Subject: Drain inspection camera for our hire and service fleet

Hello,

Our crews inspect house drains, and we rent the same equipment to plumbers. We need a hand-pushed drain camera with its rod on a wheeled reel trolley, a steerable camera head and a screen with recording. We expect 400 a year.

It must reach 50 m into pipes of 70 to 150 mm bore, through 90 degree bends of 70 mm centreline radius. The operator has to look squarely at the pipe wall all the way round, so 90 degrees to each side. The distance must show in the recording, within 1 per cent after calibration. Our locators listen at 512 Hz. Heads get stuck, so allow for a 500 N pull on the rod. The head works under water, down to 2 m.

One person takes it down cellar stairs and through a 600 mm door, so no more than 22 kg. It rides upright in the van under a shelf at 1.35 m. At work the middle of the screen should be at least 1.15 m up for someone standing, and at least 200 mm lower for someone kneeling. We want a 9 inch screen or larger, with a shade against the sun, usable in rain.

People lean on these things: allow 300 N downward on the handle. The screen must keep its tilt against 20 N m, and the shade its angle against 3 N m. Power is an 11.1 V pack, 15 W in use, for five hours.

We need a unit cost below 3,000 euros, with little money tied up in tooling. How and where you have it made is up to you.

Regards,
Fleet purchasing

The designer's answer:

**What the drain and the cellar stairs ask for**

The hard cases are a rigid head in a 70 mm bend, a 500 N pull on a jammed head, and 300 N on the end of the handle. The trolley must also fit a 600 mm door and a 1.35 m shelf. At 400 a year, turning, milling and laser-cut sheet need no tools to pay back.

**1. The rod is stored inside an open cage.** A stiff rod springs outward. Wound on a core, it would need constant tension; inside a cage it holds itself against the rim and needs no crank.
- The rod is 6 mm, with a 3 mm glass core, five conductors and a coax.
- The cage is 420 mm across. Its 47 turns at a mean radius of 199 mm give 59 m.
- Core strain at the inner layer is 1.5 / 194 = 0.8%. A 250 mm cage of the same width would need about 73 turns in five layers for 50 m, and hold the core at about 1.5%.
- The cage is a six-armed star of 2.5 mm 5052 sheet with folded arms, riveted to a rear ring. A moulded drum loses on tooling.

**2. The reel hangs on one side of the mast.** The rod leaves through the cage's open back, so the hub runs on a stub axle with two 6004 bearings, 58 mm between centres. A slip ring keeps the picture live while the reel turns. A felt brake stops the coil from unwinding: 90 N × 0.3 × 0.034 m = 0.9 N m.

**3. The screen rises on a telescope.** A swinging arm 300 mm long would put 300 N × 0.3 m = 90 N m on its lock. A telescope asks its collar to hold only that 300 N, along the tube.
- A 35 × 1.5 tube slides 280 mm in a 42 × 1.5 tube, through an acetal liner. Lowered, it passes the height of the reel's axle, so that axle is carried wholly in front of the mast.
- Mast and console weigh about 7 kg. If a hand slipped with the collar released, they would drop up to 280 mm, onto any fingers at the collar. So a gas spring inside the mast carries them: it pushes with 65 N when they are up and about 82 N when they are down, against their 69 N.
- With 300 N at the grip's outer end, the upper mast sees 300 × 204 / 1,268 mm³ = 48 MPa, and about 5 more from the console's weight.
- Foot and wheels are centred 60 mm beside the mast, under reel and console.
- The frame is stainless 304. Paint would be scraped off by stairs and by the sliding mast.

**4. The console is a stock case.** A purpose-made case would need moulds for base and lid, against the cost aim. A polypropylene protective case, drilled to drawing, brings its own seal, latches and handle, and its open lid is the sun shade.
- Four blind spacers join the inner chassis to the cradle metal to metal, so battery, boards and panels don't hang on the plastic floor.
- A slit clamp on the 30 mm side arm holds the tilt. It needs 20 N m / 0.015 m = 1.3 kN of friction, hence an M8 screw with a 112 mm lever.
- Disc springs and friction washers hold the lid.

**5. Distance is measured on the rod.** Counting reel turns would err by up to 5% between inner and outer layer. A 32 mm wheel gives 100.5 mm of rod a turn. Its spring presses with 19 N, which the arm turns into 19 × 30 / 34 = 17 N at the wheel. A magnet is read through a closed 1 mm wall, so no shaft seal is needed.

**6. The neck separates bending from pulling.** A spring alone, at 8 N/mm, would stretch 62 mm under 500 N and tear the lead. A braided hose inside it takes the pull, and the lead lies loose on the centre line. Over 40 mm of free length, a 90 degree bend has a radius of 25 mm.

**7. The head rolls and swivels.** A fixed wide-angle camera is cheaper but can't look squarely at the wall. Endless roll plus 95 degrees of swivel each way covers it.
- The head is 36 mm across and rigid over 142 mm with the ball turned sideways, including its seat in the spring. The 70 mm bend admits 2√(105² − 71²) = 155 mm at that width.
- Roll: the seal takes about 0.05 N m and the gearmotor gives 0.1. A clutch slips at 0.15, below the 0.2 that the gears bear.
- Swivel: the seals take 0.026 N m. The motor's 0.028 × 38 / 17 gives 0.063, or about 0.05 after gear losses.
- Two 688 bearings, 20 mm apart, carry the fork. A 180 N side knock on the nose puts about 180 × 73 / 20 = 660 N on the front one, near its static rating.
- Body, housing and bezel are stainless 316 against scraping; fork and ball are anodised aluminium. O-rings close the screwed and the turning joints, and greased felt keeps grit from the turning ones.

**Making it, 400 sets a year**
- Frame and mast: sawn and notched tube, TIG welded. Dowels place the reel boss and guide saddle.
- Cage, cradle, chassis and panels: laser, and press brake for the folded ones, with bend radii that suit 5052.
- Hub, pulley and head parts: turned, with the hub's two bearing seats in one chucking, and likewise the fork's.
- Guide halves, tilt clamp and the gas spring's foot: milled, with the bores that must line up cut from one side.
- Bought: wheels, case, rod, slip rings, gearmotors, 10.4 inch display, recorder, joysticks, battery, 512 Hz beacon, hose, neck spring and gas spring.

**Leads**
- The rod ends in potted plugs. Spring pins bear on ring contacts, so screwing on the head wrings no wire.
- One lead runs from the reel's axle to the console, another from the counter.
- Panel leads have slack loops, so they can be plugged in with the panel held above its posts.

**Assembly and service**
1. Weld frame and upper mast; fit axle, wheels and caps.
2. Build guide, counter and pulley on the saddle.
3. Build hub, slip ring and cage; wind in the rod and close the cover. Put the brake into its boss, then bolt the reel on.
4. Build the head from the ball backward, wire it in the open, then screw the body over it.
5. Make up neck and rod plug; join rod, neck and head.
6. Screw the gas spring into the upper mast, slip on the liner and screw the foot to the spring's rod. Lower all this into the frame, fix the foot from behind, press the mast down 4 mm and set the key screw. Fit clamp, cradle, case, panels and lid. Calibrate the counter over 10 m.

A kinked rod is cut back and gets a new plug. The head unscrews from the neck, and the neck from the rod. The mast is raised before the console comes off, or the gas spring would throw it up when the collar is released.

**Check against the brief**
- Reach 50 m: met, 59 m.
- 70 mm bends: met by geometry for the head, 142 against 155 mm. Pushing the rod through several bends, and the light in a 150 mm pipe: to be tested.
- View 90 degrees each side: met, 95, with endless roll.
- Distance in the recording: met by the recorder's text overlay. Within 1%: to be tested; a wet rod may slip on the wheel, which would then need a stiffer spring.
- 512 Hz: met by the chosen beacon; range to be tested.
- 500 N pull: to be tested. The hose joints are estimated at 600 N, a thin margin; if they slip, stem and spigot must grip a longer stretch of hose.
- 2 m of water: to be tested.
- 22 kg: not shown yet. The estimate is 20.4 kg, partly from assumed weights of bought parts, so the first set must be weighed; if it is over, cage and hub cover must be lightened.
- 600 mm door: met, 495 mm over hub cap and raised case handle.
- 1.35 m shelf: met, 1.19 m with mast down and lid shut, at the worst tilt.
- Screen height: met, 1.29 m as set and 1.21 m tilted fully back, and 280 mm lower with the mast down.
- Screen size and shade: met, 10.4 inch under the lid. Rain: to be tested.
- 300 N on the handle: met by the tubes, under 60 MPa against a yield of about 205; welds and collar slip to be tested.
- 20 N m tilt and 3 N m lid: to be tested.
- 11.1 V, five hours at 15 W: met by a new pack, 11.1 × 7.8 / 15 = 5.8 h. One that age or cold has brought below 6.8 Ah misses it, and must be replaced or chosen larger.
- 3,000 euros: not costed; a priced parts list is needed before release. The stock case, bought wheels and tool-free sheet parts serve it.

Still open: side knocks above 180 N can mark the roll bearings. The housing's close bore, with 0.05 mm of play a side, is meant to take harder ones; whether it touches in time has to be worked out, or the bearings must be larger.

A trade-off I accept: seals take half of the swivel torque.

design.py (build123d, millimetres) builds the pieces and their assembly, and ends with product, the parts list, where each made piece names the folder of its shop programs. Its other words: bodies: what moves as one, the first standing still; joins: how the copies of a body hold; joints: a tree, each at 0 in the pose drawn; holds_by: the pair that keeps a setting, or hand, or load; stops: copies that meet at the end of a range; couples: gears, screws, belts and cables; followers: pushed along until they touch; springs: their two ends; cables: drawn only; order: each copy with the way it comes from, and how far; show: about six seconds of the product at work; along: threaded on before the wire is fixed; digs: goes into the ground; in_place: wound, tied or threaded where it sits; yearly: how many are made in a year; spec: the ratings, loads, sizes and flows of such a product; turn: leaves its place by turning; drives: what moves each axis; tools: tool points with their payload; tolerances: datums, sizes and fits that matter, by piece. Part 1 of 5:

FILE: design.py
"""Push-rod sewer camera: trolley, six-armed reel, rod guide with counter, telescopic mast, console case and pan-and-rotate head."""

import math
from collections import namedtuple

from build123d import *


# Turned pieces are listed by the corners (diameter, z) of their half section, flat ones by corners (x, y).
# A third value chamfers a corner; a negative one rounds it. Via is a point on an arc between two corners.
Via = namedtuple("Via", "x y")
X, Y, Z = Vector(1, 0, 0), Vector(0, 1, 0), Vector(0, 0, 1)
LOW, HIGH = (Align.CENTER, Align.CENTER, Align.MIN), (Align.CENTER, Align.CENTER, Align.MAX)
CLEAR = {1.6: 1.8, 2: 2.4, 3: 3.4, 4: 4.5, 5: 5.5, 6: 6.6, 8: 9}  # clearance holes
PITCH = {1.6: 0.35, 2: 0.4, 3: 0.5, 4: 0.7, 5: 0.8, 6: 1, 8: 1.25}
CLINCH_HOLE = {4: 5.4}
STANDOFF_D, STANDOFF_H = 4.2, 8
EDGE_BREAK = 0.3  # on the cut edges that a hand meets, in sheet too large to tumble
SUNK_HEAD = 2.24  # ISO 10642: head diameter over thread diameter


def sin(degrees):
    return math.sin(math.radians(degrees))


def cos(degrees):
    return math.cos(math.radians(degrees))


def tan(degrees):
    return math.tan(math.radians(degrees))


def polar(radius, degrees):
    return radius * cos(degrees), radius * sin(degrees)


def four(x, y, about=(0, 0)):
    return [(about[0] + i * x, about[1] + j * y) for i, j in ((-1, -1), (1, -1), (1, 1), (-1, 1))]


def beside(angle, reach, aside):
    """The point that lies so far along a ray from the origin, and so far to its left."""
    return reach * cos(angle) - aside * sin(angle), reach * sin(angle) + aside * cos(angle)


def teardrop(first, second, more=0):
    """The corners of the outline round two circles (x, y, radius), grown by more."""
    way = math.degrees(math.atan2(second[1] - first[1], second[0] - first[0]))
    spread = math.degrees(math.acos((first[2] - second[2]) / math.dist(first[:2], second[:2])))
    on = lambda circle, angle: (circle[0] + (circle[2] + more) * cos(way + angle), circle[1] + (circle[2] + more) * sin(way + angle))
    return [on(first, spread), Via(*on(first, 180)), on(first, -spread), on(second, -spread), Via(*on(second, 0)), on(second, spread)]


# ---- Trolley
TUBE_D, TUBE_WALL = 42, 1.5
NOTCH_BACK = 10  # a notched tube ends this far from the axis of the tube that it meets
TRACK_X = 60  # foot and axle are centred under reel and console, beside the leg
FOOT_Y, FOOT_L = -280, 340
FOOT_CAP_D, FOOT_CAP_L, FOOT_CAP_END = 50, 50, 6
FOOT_Z = FOOT_CAP_D / 2
WHEEL_Y, WHEEL_X, WHEEL_D, WHEEL_W, RIM_D = 222, 190, 240, 68, 192
WHEEL_Z = WHEEL_D / 2
WHEEL_HUB_D, WHEEL_HUB_L, SPOKE_W, WHEEL_TURN = 40, 62, 24, 60
LEG_SPAN = math.hypot(WHEEL_Y - FOOT_Y, WHEEL_Z - FOOT_Z)
LEG_SLOPE = math.degrees(math.atan2(WHEEL_Z - FOOT_Z, WHEEL_Y - FOOT_Y))
MAST_FOOT_Z, MAST_TOP_Z = FOOT_Z - FOOT_Y * tan(LEG_SLOPE), 640
MAST_L = MAST_TOP_Z - MAST_FOOT_Z
VENT_D, VENT_AT = 4, 60  # drains in the leg and the mast
AXLE_D, AXLE_BORE, WASHER_T, BUSH_FLANGE, BUSH_SPIGOT = 12, 12.3, 2.5, 4, 12
BUSH_X = WHEEL_X - WHEEL_HUB_L / 2 - WASHER_T - 0.5
AXLE_TUBE_L = 2 * (BUSH_X - BUSH_FLANGE)
AXLE_GROOVE_D, AXLE_GROOVE_W = 9, 1.2  # DIN 6799 9
AXLE_GROOVE_X = WHEEL_X + WHEEL_HUB_L / 2 + WASHER_T + 0.3
AXLE_END = AXLE_GROOVE_X + AXLE_GROOVE_W + 3
AXLE_BUSH = [(AXLE_BORE, -BUSH_SPIGOT, 0.5), (38.8, -BUSH_SPIGOT, 1), (38.8, 0), (TUBE_D, 0), (TUBE_D, BUSH_FLANGE, 1), (AXLE_BORE, BUSH_FLANGE, 0.5)]
WHEEL_AXLE = [(0, -AXLE_END), (AXLE_D, -AXLE_END, 1), (AXLE_D, AXLE_END, 1), (0, AXLE_END)]
HUB_CAP_D, HUB_CAP_L, HUB_CAP_WALL, HUB_CAP_GRIP = 33, 12, 1.5, 1.8

# ---- Reel; z runs along its axis from the middle of the mast
REEL_Y, REEL_Z = -35, 355
CAGE_R, CAGE_W, CAGE_FACE, CAGE_T, ARMS, ARM_W, LIP_R = 210, 104, 132, 2.5, 6, 82, 172
CAGE_BACK, CAGE_INSIDE = CAGE_FACE - CAGE_W, CAGE_FACE - CAGE_T
CAGE_ARM = [(150, -CAGE_T / 2), (CAGE_R - CAGE_T / 2, -CAGE_T / 2), (CAGE_R - CAGE_T / 2, CAGE_T / 2 - CAGE_W), (LIP_R, CAGE_T / 2 - CAGE_W)]
CAGE_CROTCH_R = 3
RING_R, RING_BORE_R, RING_T, RING_RIVET, RIVET_R, RIVET_SPREAD = 206, 170, 2, 4, 182, 26
RING_RIVETS = [(RIVET_R * cos(a) - s * sin(a), RIVET_R * sin(a) + s * cos(a)) for a in range(0, 360, 360 // ARMS) for s in (-RIVET_SPREAD, RIVET_SPREAD)]
ARC_R, ARC_BORE_R, ARC_T, ARC_HALF, ARC_RIVET = 206, 176, 2, 25, 3
ARC_RIVETS = [polar(184, 90 + a) for a in (-21, 21)]
ARC_TIE_D, ARC_TIES = 6, [polar(197, 90 + a) for a in (-13, 13)]
ROD_D, ROD_TURNS, ROD_LAYERS = 6, 16, 3  # 47 turns, 59 m of rod
COIL_R = CAGE_R - CAGE_T - ROD_D / 2
COIL_INNER_R = COIL_R - (ROD_LAYERS - 1) * ROD_D * sin(60)
HUB_D, HUB_BACK, HUB_FLANGE_D = 70, 23, 84
HUB_L = CAGE_INSIDE - HUB_BACK
REEL_BEARING = (20, 42, 12)  # 6004-2RS
HUB_SEAT_D = REEL_BEARING[1] - 0.02  # N7: the outer rings turn
REEL_BEARINGS_Z = (26, 84)
REEL_CLIP_Z = REEL_BEARINGS_Z[1] + REEL_BEARING[2]
HUB_GROOVE_D, HUB_GROOVE_W = 44.5, 1.85  # DIN 472 42
HUB_MOUTH, HUB_SEAL, HUB_SEAL_GROOVE = 46, (49, 2), (2.6, 1.5)  # an O-ring, squeezed 25% by the cage, shuts the slip ring's room; the sealed bearings shut its other end
HUB_SEAL_R = sum(HUB_SEAL) / 2
HUB = [(37, 0, 0.5), (HUB_FLANGE_D, 0, 1), (HUB_FLANGE_D, 5, 1), (HUB_D, 5, -2), (HUB_D, HUB_L, 0.5), (HUB_MOUTH, HUB_L, 0.3), (HUB_MOUTH, 81), (HUB_SEAT_D, 79),
       (HUB_SEAT_D, REEL_BEARINGS_Z[0] - HUB_BACK), (37, REEL_BEARINGS_Z[0] - HUB_BACK)]
HUB_SCREWS = [polar(30.5, a + 30) for a in range(0, 360, 60)]
HUB_TAP_DEPTH = 12
BEARING_SPACER = [(20.2, 0, 0.3), (25, 0, 0.3), (25, REEL_BEARINGS_Z[1] - REEL_BEARINGS_Z[0] - REEL_BEARING[2], 0.3), (20.2, REEL_BEARINGS_Z[1] - REEL_BEARINGS_Z[0] - REEL_BEARING[2], 0.3)]
BOSS_W, BOSS_HALF, BOSS_TOP, BOSS_BOTTOM, BOSS_BORE, BOSS_COPE = 40, -REEL_Y - TUBE_D / 2, 16, -46, 17, 9  # it is coped to the mast this deep
BOSS = [(-BOSS_HALF, BOSS_BOTTOM, -6), (BOSS_HALF + BOSS_COPE, BOSS_BOTTOM), (BOSS_HALF + BOSS_COPE, BOSS_TOP), (-BOSS_HALF, BOSS_TOP, -6)]
WELD_PIN, BOSS_PIN_Y = (4, 8), -18  # a dowel in the mast's wall places boss and saddle for welding
WELD_PIN_SEAT = WELD_PIN[1] - TUBE_WALL + 0.6
STUB_THREAD, STUB_PITCH, STUB_BORE, STUB_TAIL, STUB_TIP = 16, 1.5, 8, -37, 104
STUB_MOUTH, STUB_STEP, STUB_SEAT_D = 10, 34, REEL_BEARING[0] + 0.01  # the seat is k6
STUB_GROOVE_D, STUB_GROOVE_W = 19, 1.3  # DIN 471 20
STUB_RELIEF = (13.7, -BOSS_W / 2 - 1, -BOSS_W / 2 + 2)
STUB_AXLE = [(STUB_BORE, STUB_TAIL, 0.5), (STUB_THREAD, STUB_TAIL, 1.2), (STUB_THREAD, STUB_RELIEF[2]), (BOSS_BORE - 0.03, STUB_RELIEF[2] + 1), (BOSS_BORE - 0.03, BOSS_W / 2), (26, BOSS_W / 2, 0.3),
             (26, REEL_BEARINGS_Z[0], 0.3), (STUB_SEAT_D, REEL_BEARINGS_Z[0]), (STUB_SEAT_D, STUB_TIP, 1), (STUB_MOUTH, STUB_TIP, 0.5), (STUB_MOUTH, STUB_STEP), (STUB_BORE, STUB_STEP - (STUB_MOUTH - STUB_BORE) / 2 * tan(20))]
AXLE_NUT_AF, AXLE_NUT_L = 24, 36  # the long nut also carries the link socket
AXLE_NUT = [(STUB_THREAD, 0, 0.5), (28, 0, 2), (28, AXLE_NUT_L, 2), (STUB_THREAD, AXLE_NUT_L, 0.5)]
BRAKE_R, BRAKE_BORE, BRAKE_FLOOR, BRAKE_THREAD, BRAKE_TIP = 34, 13.5, -10, 6, -7  # drag brake
BRAKE_SPRING = dict(wire=2, outer=13, active_coils=3.5, free_length=18, fitted_length=15)  # 90 N, 0.9 N m of drag as set
BRAKE_PAD_T, BRAKE_SEAT_T, BRAKE_PLUNGER_L = 2, 3, 10
BRAKE_SEAT = [(0, 0), (13.3, 0, 0.5), (13.3, BRAKE_SEAT_T), (8.6, BRAKE_SEAT_T), (8.6, BRAKE_SEAT_T + 2, 0.5), (0, BRAKE_SEAT_T + 2)]
BRAKE_PLUNGER = [(0, -3), (8.6, -3, 0.5), (8.6, 0), (13.4, 0, 0.5), (13.4, BRAKE_PLUNGER_L), (0, BRAKE_PLUNGER_L)]
BRAKE_PAD_D = 13
CAPSULE_D, CAPSULE_L, CAPSULE_FLANGE_D, CAPSULE_FLANGE_T, CAPSULE_HOLE, CAPSULE_POST = 22, 19, 44.5, 2.4, 5.4, 20  # slip ring
CAPSULE_Z = CAGE_INSIDE - CAPSULE_POST - CAPSULE_FLANGE_T
CORE_D, CORE_L, CORE_SLEEVE_L = 7.8, 9, 6  # a soft sleeve holds its core in the axle, and takes up the run-out
CAPSULE_SCREWS = [polar(17.5, a) for a in (30, 150, 270)]
SCREW_SEAL = (4.5, 7, 1)  # bonded seals close the cage's holes for the slip ring's posts
# The rod's inner end has the same plug as its outer one, and screws into an anchor behind an arm; a lead runs from there into the hub, with a gland at each end
ANCHOR_AT, ANCHOR_W, ANCHOR_H, ANCHOR_END, ANCHOR_GLAND_Z, ANCHOR_WALL = (140, -25), 34, 22, 13, 3, 3
ANCHOR_STUD, ANCHOR_STUDS = (4, 30), [(side * 12.5, -13) for side in (-1, 1)]  # across and along the rod; they are pressed in flush before the cage is coated
TAIL_Z, TAIL_D, HUB_GLAND_R, HUB_GLAND_SEAT_D = CAGE_INSIDE - ANCHOR_H / 2, 4.5, 33.5, 18
TAIL_BEND_R, TAIL_CLIP_RIVET, TAIL_CLIP_T, TAIL_CLIP_BORE = 169, beside(60, 149, -33), 1, 5.8  # the rod sweeps out from the anchor to the coil, through a clip on the next arm
COVER_D, COVER_T, COVER_FIELD_D, COVER_RISE = 180, 9, 148, 1.5
COVER_RECESS_D, COVER_RECESS = 104, 7.5
HUB_COVER = [(0, COVER_RECESS), (COVER_RECESS_D, COVER_RECESS, -1), (COVER_RECESS_D, 0), (COVER_D, 0, 0.5), (COVER_D, COVER_T, -3), (COVER_FIELD_D + 2 * COVER_RISE, COVER_T),
             (COVER_FIELD_D, COVER_T + COVER_RISE), (0, COVER_T + COVER_RISE)]
COVER_SCREWS = [polar(60, a + 30) for a in range(0, 360, 60)]
COVER_TAP_DEPTH = 6.6

# ---- Rod guide; x runs backward, y up and z toward the mast, from the middle of the split
ROD_X, GUIDE_Y, GUIDE_Z = -51, -169, 525
GUIDE_L, GUIDE_H, GUIDE_R, GUIDE_T, GUIDE_EDGE_R, GUIDE_SEAM = 82, 80, 14, 22, 3, 1.5
GUIDE_ARM_T, GUIDE_ARM_TOP = 8, -2
GUIDE_BACK_T, GUIDE_COVER_T, GUIDE_COVER = 20, 3, (76, 74, 11)
PULLEY_AT, PULLEY_D, PULLEY_CORE_D, PULLEY_W, PULLEY_FLANGE, PULLEY_BORE = (143, 8), 104, 50, 22.6, 2.5, 12
GUIDE_ARM_END = PULLEY_AT[0] + 14
GUIDE_OUTLINE = [(-GUIDE_L / 2, -GUIDE_H / 2, -GUIDE_R), (GUIDE_ARM_END, -GUIDE_H / 2, -8), (GUIDE_ARM_END, PULLEY_AT[1] + 13, -12), (PULLEY_AT[0] - 10, PULLEY_AT[1] + 13, -12),
                 (PULLEY_AT[0] - 30, GUIDE_ARM_TOP, -12), (GUIDE_L / 2, GUIDE_ARM_TOP, -6), (GUIDE_L / 2, GUIDE_H / 2, -GUIDE_R), (-GUIDE_L / 2, GUIDE_H / 2, -GUIDE_R)]
GUIDE_BLOCK = [(x, y, -GUIDE_R) for x, y in four(GUIDE_L / 2, GUIDE_H / 2)]
GUIDE_WINDOW = [(x, y, -3) for x, y in four(5, 22, (-6, 0))]
PULLEY_PITCH_R = (PULLEY_CORE_D + ROD_D) / 2
ROD_SLOPE, PULLEY_REACH = 8.5, 139  # from the top of the pulley's groove the rod runs this far straight down to the floor of the mouth


def on_rod(along, up=0, *corner):
    """The point of the guide that lies so far behind the floor of its mouth, and so far over the rod's middle."""
    x, y = beside(ROD_SLOPE, along - PULLEY_REACH, up + PULLEY_PITCH_R)
    return PULLEY_AT[0] + x, PULLEY_AT[1] + y, *corner


CHANNEL_W, CHANNEL_FLARE, MOUTH_W, DRAIN = 6.6, (34, 46), 20, (5, 3)
THROAT_W, THROAT_L = 8.4, 8  # room for the rod nut's crimp; below, it opens into the wheel's room
MOUTH_GAP_L, MOUTH_GAP_W = 14, 12  # the wall between the mouth and the pinch arm's room ends this far before the mouth's floor, 1.5 thick
GUIDE_SCREWS, GUIDE_TAP_DEPTH = four(30, 29), 14
GUIDE_BOLTS = [(130, -26), (146, -26)]
SADDLE, SADDLE_T, SADDLE_PIN = [(x, y, -3) for x, y in four(32, 15, (152, -24))], 12, (-GUIDE_Y, -24)  # it is coped to the mast
SADDLE_FLOOR = -ROD_X - TUBE_D / 2 - GUIDE_T
COUNTER_D, COUNTER_W, COUNTER_SHAFT, COUNTER_ROOM_D, COUNTER_ROOM, COUNTER_ALONG = 32, 8, 7.96, 35, 4.5, 11  # 100.5 mm of rod a turn
COUNTER_AT, COUNTER_BUSH = on_rod(COUNTER_ALONG, -(ROD_D + COUNTER_D) / 2), (8, 10, 15, 7.5)
MAGNET_D, MAGNET_T, COUNTER_TIP = 6, 4, 12.1  # about 30 mT at the sensor, through the wall
COUNTER_WHEEL = [(0, MAGNET_T - COUNTER_TIP), (MAGNET_D + 0.1, MAGNET_T - COUNTER_TIP), (MAGNET_D + 0.1, -COUNTER_TIP), (COUNTER_SHAFT, -COUNTER_TIP, 0.3), (COUNTER_SHAFT, -COUNTER_W / 2), (COUNTER_D, -COUNTER_W / 2, 0.5),
                 (COUNTER_D, COUNTER_W / 2, 0.5), (COUNTER_SHAFT, COUNTER_W / 2), (COUNTER_SHAFT, COUNTER_ROOM - 0.2), (0, COUNTER_ROOM - 0.2)]
# The rod bears on a fixed roller, on the outside of its bow; the measuring wheel follows it on a sprung arm
ROLLER_D, ROLLER_W, ROLLER_ROOM_D, PINCH_PIN = 14, 8, 18, 4
ROLLER_AT, ROLLER_ROOM = on_rod(COUNTER_ALONG, (ROD_D + ROLLER_D) / 2), ROLLER_W / 2 + 0.4
PINCH_ARM, PINCH_T, PINCH_ROOM, PINCH_GAP = [(0, 0, 5), (34, 5, 10)], 7.1, 12.5, 1  # the eyes of pivot and wheel: x, y, radius
PINCH_AT = (COUNTER_AT[0] - PINCH_ARM[1][0], COUNTER_AT[1] - PINCH_ARM[1][1])
PINCH_ARM_H, PINCH_SWING = PINCH_ROOM - 0.4, 1.6
PINCH_PINS = [(PINCH_AT, -16, 26), (ROLLER_AT, -10, 22)]  # pivot and roller pin also dowel the halves: place, start, length
PINCH_ROLLER = [(PINCH_PIN + 0.1, -ROLLER_W / 2, 0.3), (ROLLER_D, -ROLLER_W / 2, 0.5), (ROLLER_D, ROLLER_W / 2, 0.5), (PINCH_PIN + 0.1, ROLLER_W / 2, 0.3)]
PINCH_SPRING = dict(wire=0.8, outer=6, active_coils=10, free_length=27.5, fitted_length=20)  # 19 N, 17 N at the wheel
PINCH_SPRING_AT, PINCH_SPRING_Z = (PINCH_AT[0] + 30, PINCH_AT[1] - PINCH_ARM[0][2]), -8.7
PINCH_SCREW, PINCH_SCREW_L, PINCH_TAP_DEPTH = 8, 8, 12
SENSOR_ROOM, SENSOR_ROOM_AT, SENSOR_DEPTH = (45, 38, 4), (7.5, 1), 6.5  # a closed wall of 1 mm parts it from the wet side
SENSOR_SEAL_OUT, SENSOR_SEAL_CORD, SENSOR_GROOVE = 3, 2, (2.6, 1.5)  # O-ring 54 x 2 under the cover, squeezed 25%
SENSOR_BOARD, SENSOR_BOARD_R, SENSOR_BOARD_T, SENSOR_SCREWS, SENSOR_TAP_DEPTH = (24, 28), 3, 0.8, [(-9, -10.5), (-9, 10.5)], 5
SENSOR_TAPS = [(COUNTER_AT[0] - x, COUNTER_AT[1] + y) for x, y in SENSOR_SCREWS]
GLAND_AT, GLAND_THREAD, GLAND_PITCH, GLAND_HOLE, GLAND_H, GLAND_L = (-5.5, 11), 12, 1.5, 12.2, 22, 8
PULLEY_SCREW = (10, 25, 8, 13)  # ISO 7379: shoulder, its length, thread, its length
PULLEY = [(PULLEY_BORE, -PULLEY_W / 2, 0.5), (PULLEY_D, -PULLEY_W / 2, 0.5), (PULLEY_D, PULLEY_W / 2, 0.5), (PULLEY_BORE, PULLEY_W / 2, 0.5)]

# ---- Mast, grip and cradle
UPPER_D, UPPER_WALL, UPPER_BOTTOM_Z, UPPER_TOP_Z = 35, 1.5, 515, 978
UPPER_L = UPPER_TOP_Z - UPPER_BOTTOM_Z
MAST_PLUG_L = 18
MAST_PLUG = [(0, -MAST_PLUG_L), (31.8, -MAST_PLUG_L, 1), (31.8, 0, 2), (0, 0)]  # the weld fills the chamfer
# A gas spring under this plug carries mast and console. Its rod points down, and with the mast up it is still squeezed by 4
GAS_D, GAS_BORE, GAS_L, GAS_ROD_D, GAS_ROD_OUT, GAS_STROKE, GAS_GLAND, GAS_PISTON, GAS_STUD = 19, 16, 404, 8, 360, 350, 12, 8, 10
GAS_TOP_Z = UPPER_TOP_Z - MAST_PLUG_L
GAS_FOOT_Z = GAS_TOP_Z - GAS_L - GAS_ROD_OUT + 4
GAS_ROOM = (GAS_GLAND - GAS_L, GAS_GLAND + GAS_PISTON + GAS_STROKE - GAS_L)
GAS_BODY = [(GAS_ROD_D + 0.1, -GAS_L), (GAS_D, -GAS_L, 0.5), (GAS_D, 0, 1), (GAS_ROD_D, 0), (GAS_ROD_D, GAS_STUD, 0.8), (0, GAS_STUD), (0, GAS_ROOM[1]), (GAS_BORE, GAS_ROOM[1]), (GAS_BORE, GAS_ROOM[0]),
            (GAS_ROD_D + 0.1, GAS_ROOM[0])]
GAS_ROD = [(0, -GAS_STUD), (GAS_ROD_D, -GAS_STUD, 0.8), (GAS_ROD_D, GAS_ROD_OUT + GAS_GLAND), (GAS_BORE - 0.2, GAS_ROD_OUT + GAS_GLAND), (GAS_BORE - 0.2, GAS_ROD_OUT + GAS_GLAND + GAS_PISTON),
           (0, GAS_ROD_OUT + GAS_GLAND + GAS_PISTON)]
SPRING_FOOT_D, SPRING_FOOT_W, SPRING_FOOT_FRONT, SPRING_FOOT_H, SPRING_FOOT_SCREW, SPRING_FOOT_TAP_DEPTH = 38.8, 24, -10, 14, 6, 9.5  # it meets the lower mast only behind, clear of the welds
MAST_TRAVEL, KEY_SCREW, KEY_SLOT_W = 280, 5, 5.2
SLIT_W, SLIT_L = 3, 45
LINER_L, LINER_FLANGE = 120, 2
LINER = [(UPPER_D + 0.1, -LINER_L), (38.8, -LINER_L, 0.8), (38.8, 0), (TUBE_D, 0), (TUBE_D, LINER_FLANGE, 0.4), (UPPER_D + 0.1, LINER_FLANGE, 0.5)]
COLLAR_D, COLLAR_H, COLLAR_SET_SCREW, COLLAR_SET_ANGLE = 62, 19, 6, -21
COLLAR_SCREW, COLLAR_SCREW_L, COLLAR_SCREW_X, COLLAR_SEAT_Y, COLLAR_SPACER = 5, 32, -26, 7, (5.3, 10, 15)  # slit and clamping lever lie behind the mast
COLLAR_SPOT_D = COLLAR_SPACER[1] + 0.5
COLLAR_Z = MAST_TOP_Z - COLLAR_H / 2
COLLAR = [(TUBE_D + 0.04, -COLLAR_H / 2, 0.5), (COLLAR_D, -COLLAR_H / 2, -4), (COLLAR_D, COLLAR_H / 2, -4), (TUBE_D + 0.04, COLLAR_H / 2, 0.5)]
ARM_Z, SIDE_ARM_D, SIDE_ARM_WALL, SIDE_ARM_START = 952, 30, 2, 11.5
GRIP_D, GRIP_FLANGE_D, GRIP_X = 35, 40, (36, 204)
CLAMP_X, CLAMP_T, CLAMP_BORE, CLAMP_R, CLAMP_SLIT = 210, 22, 30.05, 21, 2
SIDE_ARM_END = CLAMP_X + CLAMP_T + 0.3
CLAMP_TOP, CLAMP_SEAT, CLAMP_SCREW, CLAMP_SCREW_X, CLAMP_TAP_DEPTH = 69, -16, 8, -22, 20
CLAMP_OUTLINE = [(-31, CLAMP_SEAT, -2), polar(CLAMP_R, 180 + math.degrees(math.asin(-CLAMP_SEAT / CLAMP_R))), Via(*polar(CLAMP_R, -70)), polar(CLAMP_R, -17), (43, CLAMP_TOP, -2), (-19, CLAMP_TOP, -2),
                 (-20, 38, -20), (-31, 25, -6)]
CLAMP_BOLTS, CLAMP_BOLT_DEPTH = (-6, 28), 17
TILT, TILT_BACK = 10, 45  # the case leans forward as set, and this far back at most
STOP_PIN, STOP_PIN_X, STOP_ROOM, STOP_ROOM_R = (8, 35), CLAMP_X + 3, 7.3, 22
ARM_PLUG_L, END_SCREW = 14, 8
ARM_PLUG = [(END_SCREW, -ARM_PLUG_L), (25.8, -ARM_PLUG_L, 1), (25.8, 0, 2), (END_SCREW, 0)]  # the weld fills the chamfer, and is dressed flush
END_CAP_D, END_CAP_T = 34, 8
END_CAP = [(CLEAR[END_SCREW], 0), (END_CAP_D, 0, 0.5), (END_CAP_D, END_CAP_T, -2), (END_SCREW * SUNK_HEAD, END_CAP_T), (CLEAR[END_SCREW], END_CAP_T - (END_SCREW * SUNK_HEAD - CLEAR[END_SCREW]) / 2)]

# ---- Console; x to the right, y up the case and z out of its mouth, from the middle of the rim
# Case, lid, seal, latches and handle are those of a stock protective case, which comes drilled to drawing; its own hinge pins are left out
CASE_X, CASE_UP, CASE_OUT = 112, 277, 40  # the middle of the rim, from the mast and from the side arm
CASE_W, CASE_L, CASE_R, CASE_DEPTH, LID_DEPTH, CASE_WALL, CASE_EDGE_R, DRAFT = 288, 396, 20, 92, 48, 3.5, 12, 1.5
FLANGE_W, FLANGE_T, RIB_T, RIB_DRAFT, RIB_OUT = 6, 4, 4, 0.6, 163
FLANGE_X = CASE_W / 2 + FLANGE_W
LATCH_Y, LATCH_W, SIDE_PIN_X, SIDE_PIN_Z, SIDE_PIN_D = 139, 38, 155, -50, 4
LATCH_RIBS = [s * (LATCH_Y + k * (LATCH_W + RIB_T + 0.6) / 2) for s in (-1, 1) for k in (-1, 1)]
HANDLE_FOOT = (65, 101)
HANDLE_RIBS = [s * y for s in (-1, 1) for y in (HANDLE_FOOT[0] - RIB_T / 2 - 0.3, HANDLE_FOOT[1] + RIB_T / 2 + 0.3)]
SIDE_PIN_Y = (HANDLE_FOOT[0] - 5, HANDLE_FOOT[0] + 99)  # its knurled end bites in the outer rib
KNUCKLES, KNUCKLE_X, KNUCKLE_R, KNUCKLE_SHIFT, LOCK_HOLE = (107, 130, 153, 176), 157, 6, 5, 6.2
LOCK_SLOT = (-0.5, 1)  # the lid's lock holes are slotted, since the seal holds it off the rim by the latches' play
CORD_D, CORD_EYE = 2.4, (-132, -199, -9)  # the cord is knotted in a rib under the flange
CORD_RIB = [(CASE_L / 2 - 5, -2), (2.7 - CORD_EYE[1], -2), (2.4 - CORD_EYE[1], CORD_EYE[2] - 5, -3), (CASE_L / 2 - 5, CORD_EYE[2] - 6)]
GASKET_W, GASKET_T, GASKET_WALL, GASKET_OUT, GASKET_SHUT = 6, 4, 0.8, 1, 2.6  # a hollow sponge seal: 0.05 N a mm, 65 N in all
GASKET_GROOVE = (5.6, 1.5)  # its foot is pressed into the rim of the lid
HINGE_Y, HINGE_Z, LID_OPEN = 216, GASKET_SHUT / 2, 147
LUG_W, LUG_R, LUG_BORE, CASE_LUG_X, FRICTION_T = 20, 9, 6.1, 104, 1
LID_LUG_X = CASE_LUG_X + LUG_W + FRICTION_T
LUG_SCREWS, LUG_TAP_DEPTH = [(x, z) for x in (-5, 5) for z in (-16, -31)], 10
LUG_PLATE, LUG_PLATE_T, LUG_PLATE_Z = (9, 25, 4), 1.5, (LUG_SCREWS[0][1] + LUG_SCREWS[1][1]) / 2  # spreads two screws' pull over the wall
LUG_TOOTH = [(s * cos(180 - LID_OPEN) + (FLANGE_T + HINGE_Z) * sin(LID_OPEN), s * sin(LID_OPEN) - (FLANGE_T + HINGE_Z) * cos(180 - LID_OPEN)) for s in (math.sqrt(LUG_R**2 - (FLANGE_T + HINGE_Z) ** 2), 16.5)]
LUG_FOOT = [(CASE_L / 2 - HINGE_Y + (y + HINGE_Z) * tan(DRAFT), y) for y in (-8, -38)]
LUG_OUTLINE = [LUG_TOOTH[0], Via(0, LUG_R), (-LUG_R, 0), (-LUG_R, LUG_FOOT[0][1], -2), LUG_FOOT[0], LUG_FOOT[1], (2, LUG_FOOT[1][1], -6), (21, -9, -6), (*LUG_TOOTH[1], -0.5)]
LATCH_T, LATCH_LIFT, LATCH_TAIL, LATCH_HOOK, LATCH_NOSE, LATCH_SWING = 3, 5, 36, 3.5, 11.5, 16
LATCH_LEAD, LATCH_LEAD_ANGLE, LATCH_RAKE = 5.5, 30, 7  # the lead-in reaches 2 beyond the lid's flange; the raked catch pulls through the pivot
LATCH_LIP = FLANGE_W * tan(LATCH_RAKE)
LATCH_CATCH = GASKET_SHUT + FLANGE_T + LATCH_LIP + 0.1 - SIDE_PIN_Z
LATCH_HOLES, LATCH_HOLE_D, LATCH_SEAM, LATCH_SPRING_AT = [(-9, -10), (-9, 10)], 8, (5, 1.5, 0.8), -20
LATCH_SPRING = dict(wire=0.8, outer=9, fitted_length=17.8)  # 27 long when free: 10 N, 8 N at the thumb
LID_BOSSES, LID_BOSS = [(-88, -166), (88, -166)], (8, 3)
HANDLE_T, HANDLE_REACH, HANDLE_BAR, HANDLE_GRIP, HANDLE_SWING = 14, 56, 15, 50, 38
HANDLE_WALL, HANDLE_WEB = 2.8, 3
HANDLE_RANGE = [-58.5 - HANDLE_SWING, 100.5 - HANDLE_SWING]
PLATE_L, PLATE_H, PLATE_T, PLATE_Z, PLATE_NOTCH, PLATE_RIVET, PLATE_RIVETS_Y = 112, 34, 2.5, -61, 13, 3, 45
VALVE_Z, VALVE_THREAD, VALVE_PITCH, VALVE_L, VALVE_SEAT = -42, 12, 1, 6.5, 2.5
CLIP_W, CLIP_T, CLIP_H, CLIP_L, CLIP_FOOT, CLIP_BEND_R, CLIPS_Y, CLIP_RIVET, CLIP_RIVETS_X = 152, 1.5, 12, 78, 16, 3, (-94, 24), 3, 55
LID_CLIP = [(-CLIP_FOOT, CLIP_T / 2), (0, CLIP_T / 2), (6, CLIP_H - CLIP_T / 2), (CLIP_L, CLIP_H - 4)]
CLIP_RIVET_Y = 5 - CLIP_FOOT
CRADLE_T, CRADLE_BEND_R, CRADLE_SCREWS = 6, 9, four(105, 85, (0, -75))
CRADLE_SHELF, CRADLE_BACK = CLAMP_TOP - CASE_UP + CRADLE_T / 2, -CASE_DEPTH - CRADLE_T / 2
CRADLE = [(CRADLE_SHELF, -18), (CRADLE_SHELF, CRADLE_BACK), (26, CRADLE_BACK)]
CRADLE_SIDES = (56, CLAMP_X + CLAMP_T - CASE_X)
CRADLE_FACE = [(CRADLE_SIDES[0], CRADLE_SHELF - CRADLE_T), (CRADLE_SIDES[1], CRADLE_SHELF - CRADLE_T), (CRADLE_SIDES[1], CRADLE[2][0], -10), (-CRADLE_SIDES[1], CRADLE[2][0], -10), (-CRADLE_SIDES[1], -176, -10), (CRADLE_SIDES[0], -176, -10)]
CRADLE_WINDOW = [(x, y, -15) for x, y in four(78, 64, (-14, -75))]
CHASSIS, CHASSIS_T, CHASSIS_LIFT = (256, 364, 10), 2, 3
CHASSIS_Z = CASE_WALL - CASE_DEPTH + CHASSIS_LIFT
CHASSIS_TOP = CHASSIS_Z + CHASSIS_T
# Four blind spacers join chassis and cradle, metal to metal, through the case's floor; the floor is held between the cradle and their rubber washers, which are squeezed 20%
SPACER_D, SPACER_PITCH, SPACER_AF, SPACER_STUB, SPACER_TAP_DEPTH, SPACER_SEAL_T, SPACER_SEAL_SHUT = 12, 1, 24, 10, 12, 2, 1.6
SPACER_FLANGE = (CASE_WALL + SPACER_SEAL_SHUT, CASE_WALL + CHASSIS_LIFT)
SPACER_TOP = SPACER_FLANGE[1] + SPACER_STUB
CASE_SPACER = [(0, 0), (SPACER_D, 0, 0.5), (SPACER_D, SPACER_FLANGE[0]), (SPACER_AF + 4, SPACER_FLANGE[0]), (SPACER_AF + 4, SPACER_FLANGE[1]), (SPACER_D, SPACER_FLANGE[1]), (SPACER_D, SPACER_TOP, 0.7), (0, SPACER_TOP)]
POST_X, LONG_POST, SHORT_POST, POST_AF = 120, 75, 30, 7
PANEL_Z = CHASSIS_TOP + LONG_POST
KEY_POSTS, KEY_RESTS = [(-POST_X, -86), (POST_X, -86)], [(-POST_X, -174), (POST_X, -174)]  # both panels lift off from the front
TOP_POSTS, VALLEY_POSTS = [(-POST_X, 174), (POST_X, 174)], [(-POST_X, -23), (POST_X, -23)]
LONG_POSTS = KEY_POSTS + KEY_RESTS + TOP_POSTS
PANEL_GAP, PANEL_SPLIT = 2.3, -35  # the screen panel runs on under the key panel, and keeps this gap to the case all round
PANEL_SEAL_W, PANEL_SEAL_T, PANEL_SEAL_FOOT = 3.2, 1.5, 4  # the sponge in that gap is squeezed 28%; its foot is glued under the panel
SCREEN_PANEL_T, SCREEN_LEAN, SCREEN_TOP = 2, 15, 156
SCREEN_RUN = (LONG_POST - SHORT_POST) / tan(SCREEN_LEAN)
DECK_Z, VALLEY_Z = PANEL_Z + SCREEN_PANEL_T / 2, CHASSIS_TOP + SHORT_POST + SCREEN_PANEL_T / 2
SCREEN_PANEL = [(CASE_L / 2, DECK_Z), (SCREEN_TOP, DECK_Z), (SCREEN_TOP - SCREEN_RUN, VALLEY_Z), (PANEL_SPLIT - SCREEN_PANEL_T / 2, VALLEY_Z), (PANEL_SPLIT - SCREEN_PANEL_T / 2, DECK_Z), (-CASE_L / 2, DECK_Z)]
SCREEN_W, SCREEN_H = 211, 158
DISPLAY, DISPLAY_EAR_T, DISPLAY_STUDS = (224, 167, 9), 2.5, four(118, 62)
DISPLAY_GASKET_T, DISPLAY_GAP = 1.5, 1  # foam round the window, squeezed by a third
SPEAKER_AT, SPEAKER_SLOT, MIC_AT, MIC_D = (-12, 176), (44, 4), (30, 174), 5
KEY_PANEL_W, KEY_PANEL_T, PANEL_EDGE, PANEL_R = 279, 1.5, CASE_L / 2 - CASE_WALL - 1, 16
KEY_PANEL = [(-KEY_PANEL_W / 2, -PANEL_EDGE, -PANEL_R), (KEY_PANEL_W / 2, -PANEL_EDGE, -PANEL_R), (KEY_PANEL_W / 2, PANEL_SPLIT, -1), (-KEY_PANEL_W / 2, PANEL_SPLIT, -1)]
PANEL_TOP = PANEL_Z + SCREEN_PANEL_T + KEY_PANEL_T
FITTINGS = {"camera link": (-114, -54, 16), "counter link": (-82, -54, 16), "record": (-55, -50, 12), "main switch": (-31, -59, 16), "lamp": (-4, -50, 12), "zero": (16, -50, 12), "usb": (2, -75, 22),
            "roll stick": (48, -56, 16), "swivel stick": (98, -80, 16), "pilot": (97, -48, 8), "charge": (125, -64, 8)}  # x, y and thread of each
KEY_PITCH, KEY_SIZE, KEYS_X, KEYS_Y, KEY_ROWS = 16, 13, -120, -181, (16, 16, 15, 15, 14, 13)
KEYBOARD_SLOT = (-60, -135, 24, 3)  # for its tail
STICK_SWING, STICK_PIVOT = 20, 7
BATTERY, BATTERY_AT = (168, 68, 22), (0, 112)
BUFFER_D, BUFFER_L = 10, 12  # rubber sleeves on two standoffs keep the battery from sliding
BATTERY_STOPS = [(BATTERY_AT[0] + s * (BATTERY[0] + BUFFER_D) / 2, BATTERY_AT[1]) for s in (-1, 1)]
BATTERY_PAD, BATTERY_PAD_T = (36, 54, 3), 3  # foam, squeezed by a third
STRAP_W, STRAP_T, STRAP_H, STRAP_FOOT, STRAP_SCREW_Y = 40, 1.5, BATTERY[2] + 2, 56, 48
STRAP = [(s * y, z) for s, k in ((-1, 1), (1, -1)) for y, z in [(STRAP_FOOT, STRAP_T / 2), (BATTERY[1] / 2 + 1.5, STRAP_T / 2), (BATTERY[1] / 2 + 1.5, STRAP_H + STRAP_T / 2)][::k]]
STRAP_SCREWS = [(BATTERY_AT[0], BATTERY_AT[1] + s * STRAP_SCREW_Y) for s in (-1, 1)]
BOARD_T, BOARD_Z = 1.6, CHASSIS_Z + STANDOFF_H
MAIN_BOARD, MAIN_BOARD_R, MAIN_AT, MAIN_HOLES = (130, 80), 3, (0, -105), four(60, 35)
MAIN_PLUGS = {"camera link": (-44, 33), "counter link": (-22, 33), "main switch": (-5, 33), "battery": (9, 33), "roll stick": (26, 33), "swivel stick": (44, 33), "charge": (56, 12),
              "recorder": (-40, -33), "record": (-20, -33), "lamp": (-8, -33), "zero": (4, -33), "pilot": (17, -33)}
BATTERY_PLUG_PITCH = 3.96  # JST VH
RECORDER, RECORDER_AT, RECORDER_HOLES = (85, 56), (0, 20), four(39, 24.5)
# Every lead of the panel has a loop of slack, so that it is plugged in, and the fuse is changed, with the panel held 100 over its posts
LOOP_Y, LOOP_Z, LOOP_R = -175, -46, 10
LOOPS_X = {"keyboard": -75, "camera link": -55, "counter link": -36, "record": -24, "main switch": -16, "lamp": -8, "usb": 0, "zero": 8, "pilot": 17, "roll stick": 42, "swivel stick": 50, "charge": 60}
RIBBON_LOOP, AUDIO_LOOP = (95, 52, -56), (-80, 110, -46)  # these lie under the display
LOCK_PIN, LOCK_RING_D, CORD_L = (6, 47), 40, 105

# ---- Neck and head; z looks forward from the back of the fork, and x is the swivel's axis
NECK_D, NECK_WIRE, NECK_SEAT, NECK_ARC, HEAD_DROOP = 18, 2.5, 8, 40, 22
NECK_TURNS, NECK_END_PITCH, NECK_FREE_L = 14, 2.6, 60  # seated between two shoulders, it keeps the hose taut with 32 N; its open turns first touch at a bend of 110 degrees
NECK_L, NECK_DROOP = NECK_ARC + 2 * NECK_SEAT, HEAD_DROOP - ROD_SLOPE
NECK_BEND_R = NECK_ARC / math.radians(NECK_DROOP)
# Both ends of the neck are alike; their z runs from the spring's shoulder into the spring
SPIGOT_D, SPIGOT_L = NECK_D - 2 * NECK_WIRE - 0.1, NECK_SEAT - 1
# A braided hose in the spring takes push and pull, and keeps the lead dry and loose on the centre line, which bends to R25 at the tightest.
# With the spring held back, a ribbed stem is pressed into each end, and squeezes it by a quarter into the grooves of its spigot, which then holds 600 N
HOSE_D, HOSE_BORE, HOSE_END, LEAD_D = 10.7, 4.8, -1, 2.5
HOSE_GROOVES, SPIGOT_GROOVE_D, STEM_GROOVE_D = [(0.5, 2), (3.5, 5)], 11.4, 5.4
STEM_D, STEM_BORE, STEM_TIP, STEM_BACK = 6.2, 3.6, SPIGOT_L - 0.5, HOSE_END - 1
# Behind each spring-pin plug lies a chamber for its solder tails and 15 mm of slack in the cores, so that it is wired in the open and then pushed home
CHAMBER_D, CHAMBER_L, PLUG_BORE, PLUG_T, PLUG_PIN = 11.8, 4, 12.5, 3, (0.9, 1.8, 1.5)  # a pin's diameter, its length before the plug, and its tail
CONTACT_D, CONTACT_T, CONTACT_WAYS, CONTACT_PITCH = 12, 1, 5, 1.2  # the pins bear on the rings of a plate, so no wire is wrung when rod or head is screwed on
PLUG_SEAT = STEM_BACK - CHAMBER_L
PLUG_FACE = PLUG_SEAT - PLUG_T
CONTACT_FACE = PLUG_FACE - PLUG_PIN[1]
CONTACT_BACK = CONTACT_FACE - CONTACT_T
SPIGOT = [(NECK_D, 0), (SPIGOT_D, 0), (SPIGOT_D, SPIGOT_L, 0.3), (HOSE_D, SPIGOT_L, 0.4), (HOSE_D, HOSE_END), (CHAMBER_D, HOSE_END), (CHAMBER_D, PLUG_SEAT), (PLUG_BORE, PLUG_SEAT)]
HOSE_STEM = [(STEM_BORE, STEM_BACK, 0.3), (CHAMBER_D - 0.1, STEM_BACK), (CHAMBER_D - 0.1, HOSE_END), (STEM_D, HOSE_END), (STEM_D, STEM_TIP, 0.8), (STEM_BORE, STEM_TIP, 0.3)]
SLEEVE_L, SLEEVE_THREAD, BODY_PITCH, SLEEVE_THREAD_Z, HOOK_HOLE = 22, 15, 1, (-20.5, -11.5), (2.5, 1.8, -3.5)
ROD_SOCKET = [(PLUG_BORE, PLUG_FACE), (SLEEVE_THREAD - BODY_PITCH, PLUG_FACE), (SLEEVE_THREAD - BODY_PITCH, SLEEVE_THREAD_Z[0] + 1), (SLEEVE_THREAD + 0.1, SLEEVE_THREAD_Z[0] + 0.5), (SLEEVE_THREAD + 0.1, -SLEEVE_L, 0.3)]
ROD_SLEEVE = [*SPIGOT, *ROD_SOCKET, (NECK_D, -SLEEVE_L)]
# Each end of the rod is a potted plug. With the nut slid back, the glass core is crimped in a ferrule, and the six leads, each through a way of its own, are soldered to the contact plate.
# The nut is then drawn up to the ferrule's flange, crimped on the jacket behind its O-ring, and filled with epoxy. A kinked rod is cut back and gets a new plug
GLASS_D, SPLICE_D, SPLICE_L, FERRULE_D, FERRULE_FLANGE_T, FERRULE_L, FERRULE_WAYS, FERRULE_WAY, FERRULE_WAY_R = 3, 11, 5, 5, 1.5, 10.5, 6, 2, 3.6
FERRULE_Z = CONTACT_BACK - SPLICE_L
FERRULE_SEAT, FERRULE_END = FERRULE_Z - FERRULE_FLANGE_T, FERRULE_Z - FERRULE_L
FERRULE = [(GLASS_D, FERRULE_END), (FERRULE_D, FERRULE_END, 0.3), (FERRULE_D, FERRULE_SEAT), (SPLICE_D - 0.1, FERRULE_SEAT), (SPLICE_D - 0.1, FERRULE_Z), (GLASS_D, FERRULE_Z)]
JACKET_Z, NUT_ROOM_D, NUT_FLOOR, NUT_BORE, NUT_END, NUT_AF, CRIMP_D, CRIMP_END = -29, 9.4, -30, ROD_D + 0.05, -35, 16, 7.6, -40
NUT_GROOVE, JACKET_GROOVE, POTTING_KEY = (13.5, -21.6, -20.2), (8.4, -33.5, -31.5), (11.8, -15.5, -14)  # for O-rings 13.3 x 1 and 5.7 x 1.5, and to key the epoxy
ROD_NUT = [(CONTACT_D + 0.1, CONTACT_FACE), (CONTACT_D + 0.1, CONTACT_BACK), (SPLICE_D, CONTACT_BACK), (SPLICE_D, FERRULE_SEAT), (NUT_ROOM_D, FERRULE_SEAT), (NUT_ROOM_D, NUT_FLOOR), (NUT_BORE, NUT_FLOOR),
           (NUT_BORE, CRIMP_END, 0.3), (CRIMP_D, CRIMP_END), (CRIMP_D, NUT_END), (12, NUT_END, 0.5), (12, NUT_END + 2), (NECK_D, NUT_END + 8), (NECK_D, -SLEEVE_L), (SLEEVE_THREAD, -SLEEVE_L),
           (SLEEVE_THREAD, CONTACT_BACK - 0.7), (SLEEVE_THREAD - 1.4, CONTACT_BACK), (SLEEVE_THREAD - 1.4, CONTACT_FACE)]
ROD_END_Z, ROD_TAIL_Z = NUT_END - PULLEY_REACH - 1, CRIMP_END - 5  # the straight stretch of rod reaches the pulley
HEAD_D, BODY_D, BODY_BORE = 36, 22, 19
# Housing, bearings, slip ring and carrier are built and wired on the fork's shaft in the open; the body is then screwed over them, and its shoulder clamps the carrier
ROLL_BEARING, ROLL_BEARINGS_Z = (8, 16, 5), (-10.5, -30.5)  # 688, 20 apart on a k5 shaft: 180 N sideways at the nose reaches their static rating
ROLL_SHOULDER_Z, ROLL_SHOULDER_D = ROLL_BEARINGS_Z[0] + ROLL_BEARING[2], 14.4
ROLL_END_FLOAT = 0.1  # behind the rear bearing, so that the body's thread clamps the carrier on the housing and not on the balls
CARRIER_SHOULDER_Z = ROLL_BEARINGS_Z[1] - ROLL_END_FLOAT

# The roll's O-ring 9.8 x 1.5 is squeezed 0.3 on a hardened and ground sleeve, behind a wiper of greased felt: 50 N mm of friction. The close bore beside it takes harder knocks off the bearings
SEAL_D, SEAL_CORD, SEAL_GROOVE, WIPER_T, WIPER_SEAT, ROLL_WIPER_D = 10, 1.5, (12.4, -4.3, -2.4), 2, 1.5, 15
SEAL_SLEEVE_BORE = ROLL_BEARING[0] + 0.03
SEAL_SLEEVE = [(SEAL_SLEEVE_BORE, ROLL_SHOULDER_Z), (SEAL_D, ROLL_SHOULDER_Z, 0.3), (SEAL_D, 0), (SEAL_SLEEVE_BORE, 0, 0.3)]
BODY_THREAD, BODY_THREAD_Z, HOUSING_GROOVE = 20, (-13, -5), (18.5, -4.8, -3.4)  # O-ring 18.3 x 1
HOUSING_FACE, HOUSING_FLANGE_Z, HOUSING_END, HOUSING_AF, DOG_W, DOG_L = -0.3, -3, -12, 20, 3, 1.3  # two dogs of the carrier take the roll motor's torque into the housing
ROLL_WIPER_Z = HOUSING_FACE - WIPER_SEAT
HOUSING = [(SEAL_D + 0.1, ROLL_WIPER_Z, 0.2), (ROLL_WIPER_D + 0.1, ROLL_WIPER_Z), (ROLL_WIPER_D + 0.1, HOUSING_FACE), (BODY_D, HOUSING_FACE, 0.5), (BODY_D, HOUSING_FLANGE_Z), (BODY_THREAD, HOUSING_FLANGE_Z),
           (BODY_THREAD, HOUSING_END, 0.7), (ROLL_BEARING[1] - 0.01, HOUSING_END, 0.3), (ROLL_BEARING[1] - 0.01, ROLL_SHOULDER_Z), (ROLL_SHOULDER_D, ROLL_SHOULDER_Z), (ROLL_SHOULDER_D, ROLL_SHOULDER_Z + 0.4),
           (SEAL_D + 0.1, ROLL_SHOULDER_Z + 0.4)]
ROLL_MOTOR, ROLL_MOTOR_Z, ROLL_SHAFT_L = (9.96, 40, 19), -33, 5.5  # diameter, length and gearhead: behind its four stages come 16 of motor and 5 of encoder
CONTACT_Z = ROLL_MOTOR_Z - ROLL_MOTOR[1] - 1.2  # the carrier's end, on which the contact plate lies
CARRIER_END, FITTING_THREAD = CONTACT_Z + 4.2, 16  # the head unscrews from the neck fitting
FITTING_THREAD_END, BODY_L = CARRIER_END - 5, 7 - CARRIER_END
HEAD_L = -CONTACT_Z - CONTACT_BACK
HEAD_BODY = [(BODY_THREAD + 0.1, HOUSING_FLANGE_Z - 0.1, 0.3), (BODY_D, HOUSING_FLANGE_Z - 0.1), (BODY_D, -BODY_L), (FITTING_THREAD + 0.1, -BODY_L, 0.3), (FITTING_THREAD + 0.1, FITTING_THREAD_END),
             (FITTING_THREAD - BODY_PITCH, FITTING_THREAD_END + 0.5), (FITTING_THREAD - BODY_PITCH, CARRIER_END), (BODY_BORE, CARRIER_END), (BODY_BORE, BODY_THREAD_Z[1] - 0.5), (BODY_THREAD + 0.1, BODY_THREAD_Z[1])]
FITTING_SHOULDER = BODY_L - HEAD_L
FITTING_TIP, FITTING_GROOVE = FITTING_SHOULDER - 6.5, (14.5, FITTING_SHOULDER - 1.8, FITTING_SHOULDER - 0.4)  # O-ring 14.3 x 1
FITTING_AF, FITTING_FLATS_Z = 19, FITTING_SHOULDER + 3  # flats for a spanner
NECK_FITTING = [*SPIGOT, (PLUG_BORE, FITTING_TIP, 0.3), (FITTING_THREAD, FITTING_TIP, 0.7), (FITTING_THREAD, FITTING_SHOULDER), (BODY_D, FITTING_SHOULDER), (BODY_D, (NECK_D - BODY_D) / 2)]
HEAD_RING_Z, HEAD_RING_GAP_D, HEAD_RING_HUB_D = (-22, -12.5), 12, 10.4  # through-bore slip ring; its hub spaces the bearings' inner rings
CARRIER_D = BODY_BORE - 0.04
CARRIER = [(10, CONTACT_Z), (CONTACT_D, CONTACT_Z), (CONTACT_D, CARRIER_END), (CARRIER_D, CARRIER_END, 0.3), (CARRIER_D, HOUSING_END + DOG_L, 0.3), (ROLL_BEARING[1] + 0.01, HOUSING_END + DOG_L, 0.3),
           (ROLL_BEARING[1] + 0.01, CARRIER_SHOULDER_Z), (ROLL_SHOULDER_D, CARRIER_SHOULDER_Z), (ROLL_SHOULDER_D, ROLL_MOTOR_Z), (10, ROLL_MOTOR_Z)]
CARRIER_FLAT_Y, CARRIER_SCREW_Z, CARRIER_SLOT_W, RIBBON_FLAT_Y = 5.9, -39, 4, 8.7
BEACON_D, BEACON_L, BEACON_Y = 3.5, 20, -7.3  # it lies in a groove of the carrier
HEAD_BOARD, HEAD_BOARD_R, HEAD_BOARD_T = (13, 25.5), 1, 0.8
CARRIER_FLAT_Z = CARRIER_END + HEAD_BOARD[1] + 1
HEAD_BOARD_Z = (CARRIER_END + CARRIER_FLAT_Z) / 2
SWIVEL_Z, BALL_R, BALL_W, BALL_FACE, FORK_GAP, FORK_FLAT, FORK_TIP, CHEEK_START = 32, 16, 20, 12.5, 20.4, 13, 43, 2
FORK_FLOOR = SWIVEL_Z - BALL_R - 0.5
FORK_TAIL, FORK_BORE, FORK_BORE_END, FORK_CROSS_D, FORK_CROSS_Z = -32.4, 3.5, 6, 2, -23.8
FORK_GROOVE = (7.6, ROLL_BEARINGS_Z[1] - 0.9, ROLL_BEARINGS_Z[1])  # DIN 471 8
# The roll motor drives a hub in the fork's shaft through a tolerance ring, which slips at 0.15 N m; its gears bear 0.2
CLUTCH_HUB_D, CLUTCH_D, CLUTCH_L, CLUTCH_Z = 4, 5, 5, FORK_TAIL + 0.3
FORK = [(0, FORK_BORE_END), (FORK_BORE, FORK_BORE_END - FORK_BORE / 2 * tan(31)), (FORK_BORE, CLUTCH_Z + CLUTCH_L), (CLUTCH_D, CLUTCH_Z + CLUTCH_L), (CLUTCH_D, FORK_TAIL, 0.3), (ROLL_BEARING[0] + 0.005, FORK_TAIL, 0.3),
        (ROLL_BEARING[0] + 0.005, 0), (HEAD_D, 0, CHEEK_START), (HEAD_D, SWIVEL_Z), Via(HEAD_D * cos(20), SWIVEL_Z + HEAD_D / 2 * sin(20)), (2 * math.sqrt(HEAD_D**2 / 4 - (FORK_TIP - SWIVEL_Z) ** 2), FORK_TIP), (0, FORK_TIP)]
MODULE, PINION_TEETH, IDLER_TEETH, WHEEL_TEETH, GEAR_W, GEAR_X, BACKLASH = 0.3, 17, 24, 38, 2.5, 13.15, 0.03
IDLERS_Z = [SWIVEL_Z - MODULE * ((IDLER_TEETH + WHEEL_TEETH) / 2 + k * IDLER_TEETH) for k in (0, 1)]
PINION_Z = IDLERS_Z[1] - MODULE * (IDLER_TEETH + PINION_TEETH) / 2
# The swivel motor has three stages and no clutch: it can be driven backward, and stalls at 0.05 N m, where its gears bear 0.09
SWIVEL_MOTOR, SWIVEL_MOTOR_X, MOTOR_ROOM_D, MOTOR_SEAT_X = (7.96, 26.8, 10.8), 12.2, 9.5, 4
MOTOR_SHAFT, MOTOR_FLAT = 2, 0.8  # both motors' shafts, and their flats from the axis
# Each trunnion turns in an O-ring 4.8 x 1.5, squeezed 0.28 between the cheek's lip and a flanged bush, behind a wiper of greased felt in the ball's side: 13 N mm of friction a side.
# The flanges leave the ball 0.1 of end float
TRUNNION_GLAND_D, TRUNNION_D, TRUNNION_SEAT, TRUNNION_TIP, TRUNNION_BORE, CHEEK_LIP_BORE, CHEEK_LIP_X, SWIVEL_WIPER_D = 7.4, 4.96, 4, 4.5, 2.4, 5.2, 10.6, 11
TRUNNION_BUSH_BORE, TRUNNION_BUSH_X, TRUNNION_FLANGE_D, TRUNNION_FLANGE_X = 5.05, 12.4, 8.2, 13.7
TRUNNION_SHOULDER = BALL_W / 2 - WIPER_SEAT
TRUNNION_BUSH = [(TRUNNION_BUSH_BORE, TRUNNION_BUSH_X), (TRUNNION_GLAND_D + 0.05, TRUNNION_BUSH_X, 0.1), (TRUNNION_GLAND_D + 0.05, FORK_FLAT), (TRUNNION_FLANGE_D, FORK_FLAT), (TRUNNION_FLANGE_D, TRUNNION_FLANGE_X),
                 (TRUNNION_BUSH_BORE, TRUNNION_FLANGE_X)]
TRUNNION_KNURL, WHEEL_FACES = 3, (TRUNNION_FLANGE_X + 0.05, 15.55)  # the seats are knurled this far
TRUNNION_STEM = [(TRUNNION_SEAT + 0.03, TRUNNION_TIP, 0.3), (TRUNNION_SEAT + 0.03, TRUNNION_SHOULDER), (TRUNNION_D, TRUNNION_SHOULDER, 0.2), (TRUNNION_D, WHEEL_FACES[0])]
SWIVEL_WHEEL = [(0, TRUNNION_TIP), *TRUNNION_STEM, *[(MODULE * (WHEEL_TEETH + 2), x) for x in WHEEL_FACES], (0, WHEEL_FACES[1])]
LINER_TIP = TRUNNION_TIP - 0.3  # a sleeve guards the leads in the hollow trunnion
SWIVEL_STOP, SECTOR_R, CHEEK_PIN, CHEEK_PIN_X, SWIVEL_PIN_R = 95, 6, 2, 11.5, 5.2  # a sector on the hollow trunnion meets a pin at this angle each way
SWIVEL_MAGNET = (4, 8, 1)  # it shows the fork board the ball's own angle
SWIVEL_MAGNET_X = WHEEL_FACES[1] - SWIVEL_MAGNET[2]
TRUNNION = [(TRUNNION_BORE, TRUNNION_TIP), *TRUNNION_STEM, (2 * SECTOR_R, WHEEL_FACES[0]), (2 * SECTOR_R, SWIVEL_MAGNET_X), (SWIVEL_MAGNET[0] - 0.1, SWIVEL_MAGNET_X), (SWIVEL_MAGNET[0] - 0.1, WHEEL_FACES[1]),
            (TRUNNION_BORE, WHEEL_FACES[1], 0.3)]
FORK_BOARD, FORK_BOARD_R, FORK_BOARD_T, FORK_BOARD_Z = (9.6, 11), 1, 0.8, 20
IDLER_BORE = CHEEK_PIN + 0.05
# The cheek covers complete the fork's round, and are screwed down metal to metal at both ends, over an O-ring 26 x 1 that is squeezed 25%
CHEEK_T, CHEEK_HALF, CHEEK_SCREW, CHEEK_SCREW_HEAD, CHEEK_SCREW_TOP, CHEEK_SPOT_D = HEAD_D / 2 - FORK_FLAT, 12, 1.6, 3, 1.2, 4
CHEEK_NOSE = math.degrees(math.asin((FORK_TIP - SWIVEL_Z) / CHEEK_HALF))
CHEEK_FLANK = [(CHEEK_HALF, CHEEK_START), *[(CHEEK_HALF * cos(a), SWIVEL_Z + CHEEK_HALF * sin(a)) for a in (0, CHEEK_NOSE / 2, CHEEK_NOSE)]]
CHEEK_COVER = [(side * x, y) if k != 2 else Via(side * x, y) for side in (1, -1) for k, (x, y) in list(enumerate(CHEEK_FLANK))[::side]]
GEAR_ROOM, GEAR_ROOM_DEPTH, LEAD_WAY = [(0, PINION_Z, MOTOR_ROOM_D / 2), (0, SWIVEL_Z, 6.3)], 2.8, (5, 3, 3.7)  # the way for the leads: length, width, depth
CHEEK_SEAL_OUT, CHEEK_SEAL_CORD, CHEEK_GROOVE = 1.2, 1, (1.5, 0.75)
CHEEK_SCREWS, CHEEK_TAP_DEPTH = [(s * x, z) for s in (-1, 1) for x, z in ((8.6, 7), (8.2, 36.7))], 4.2
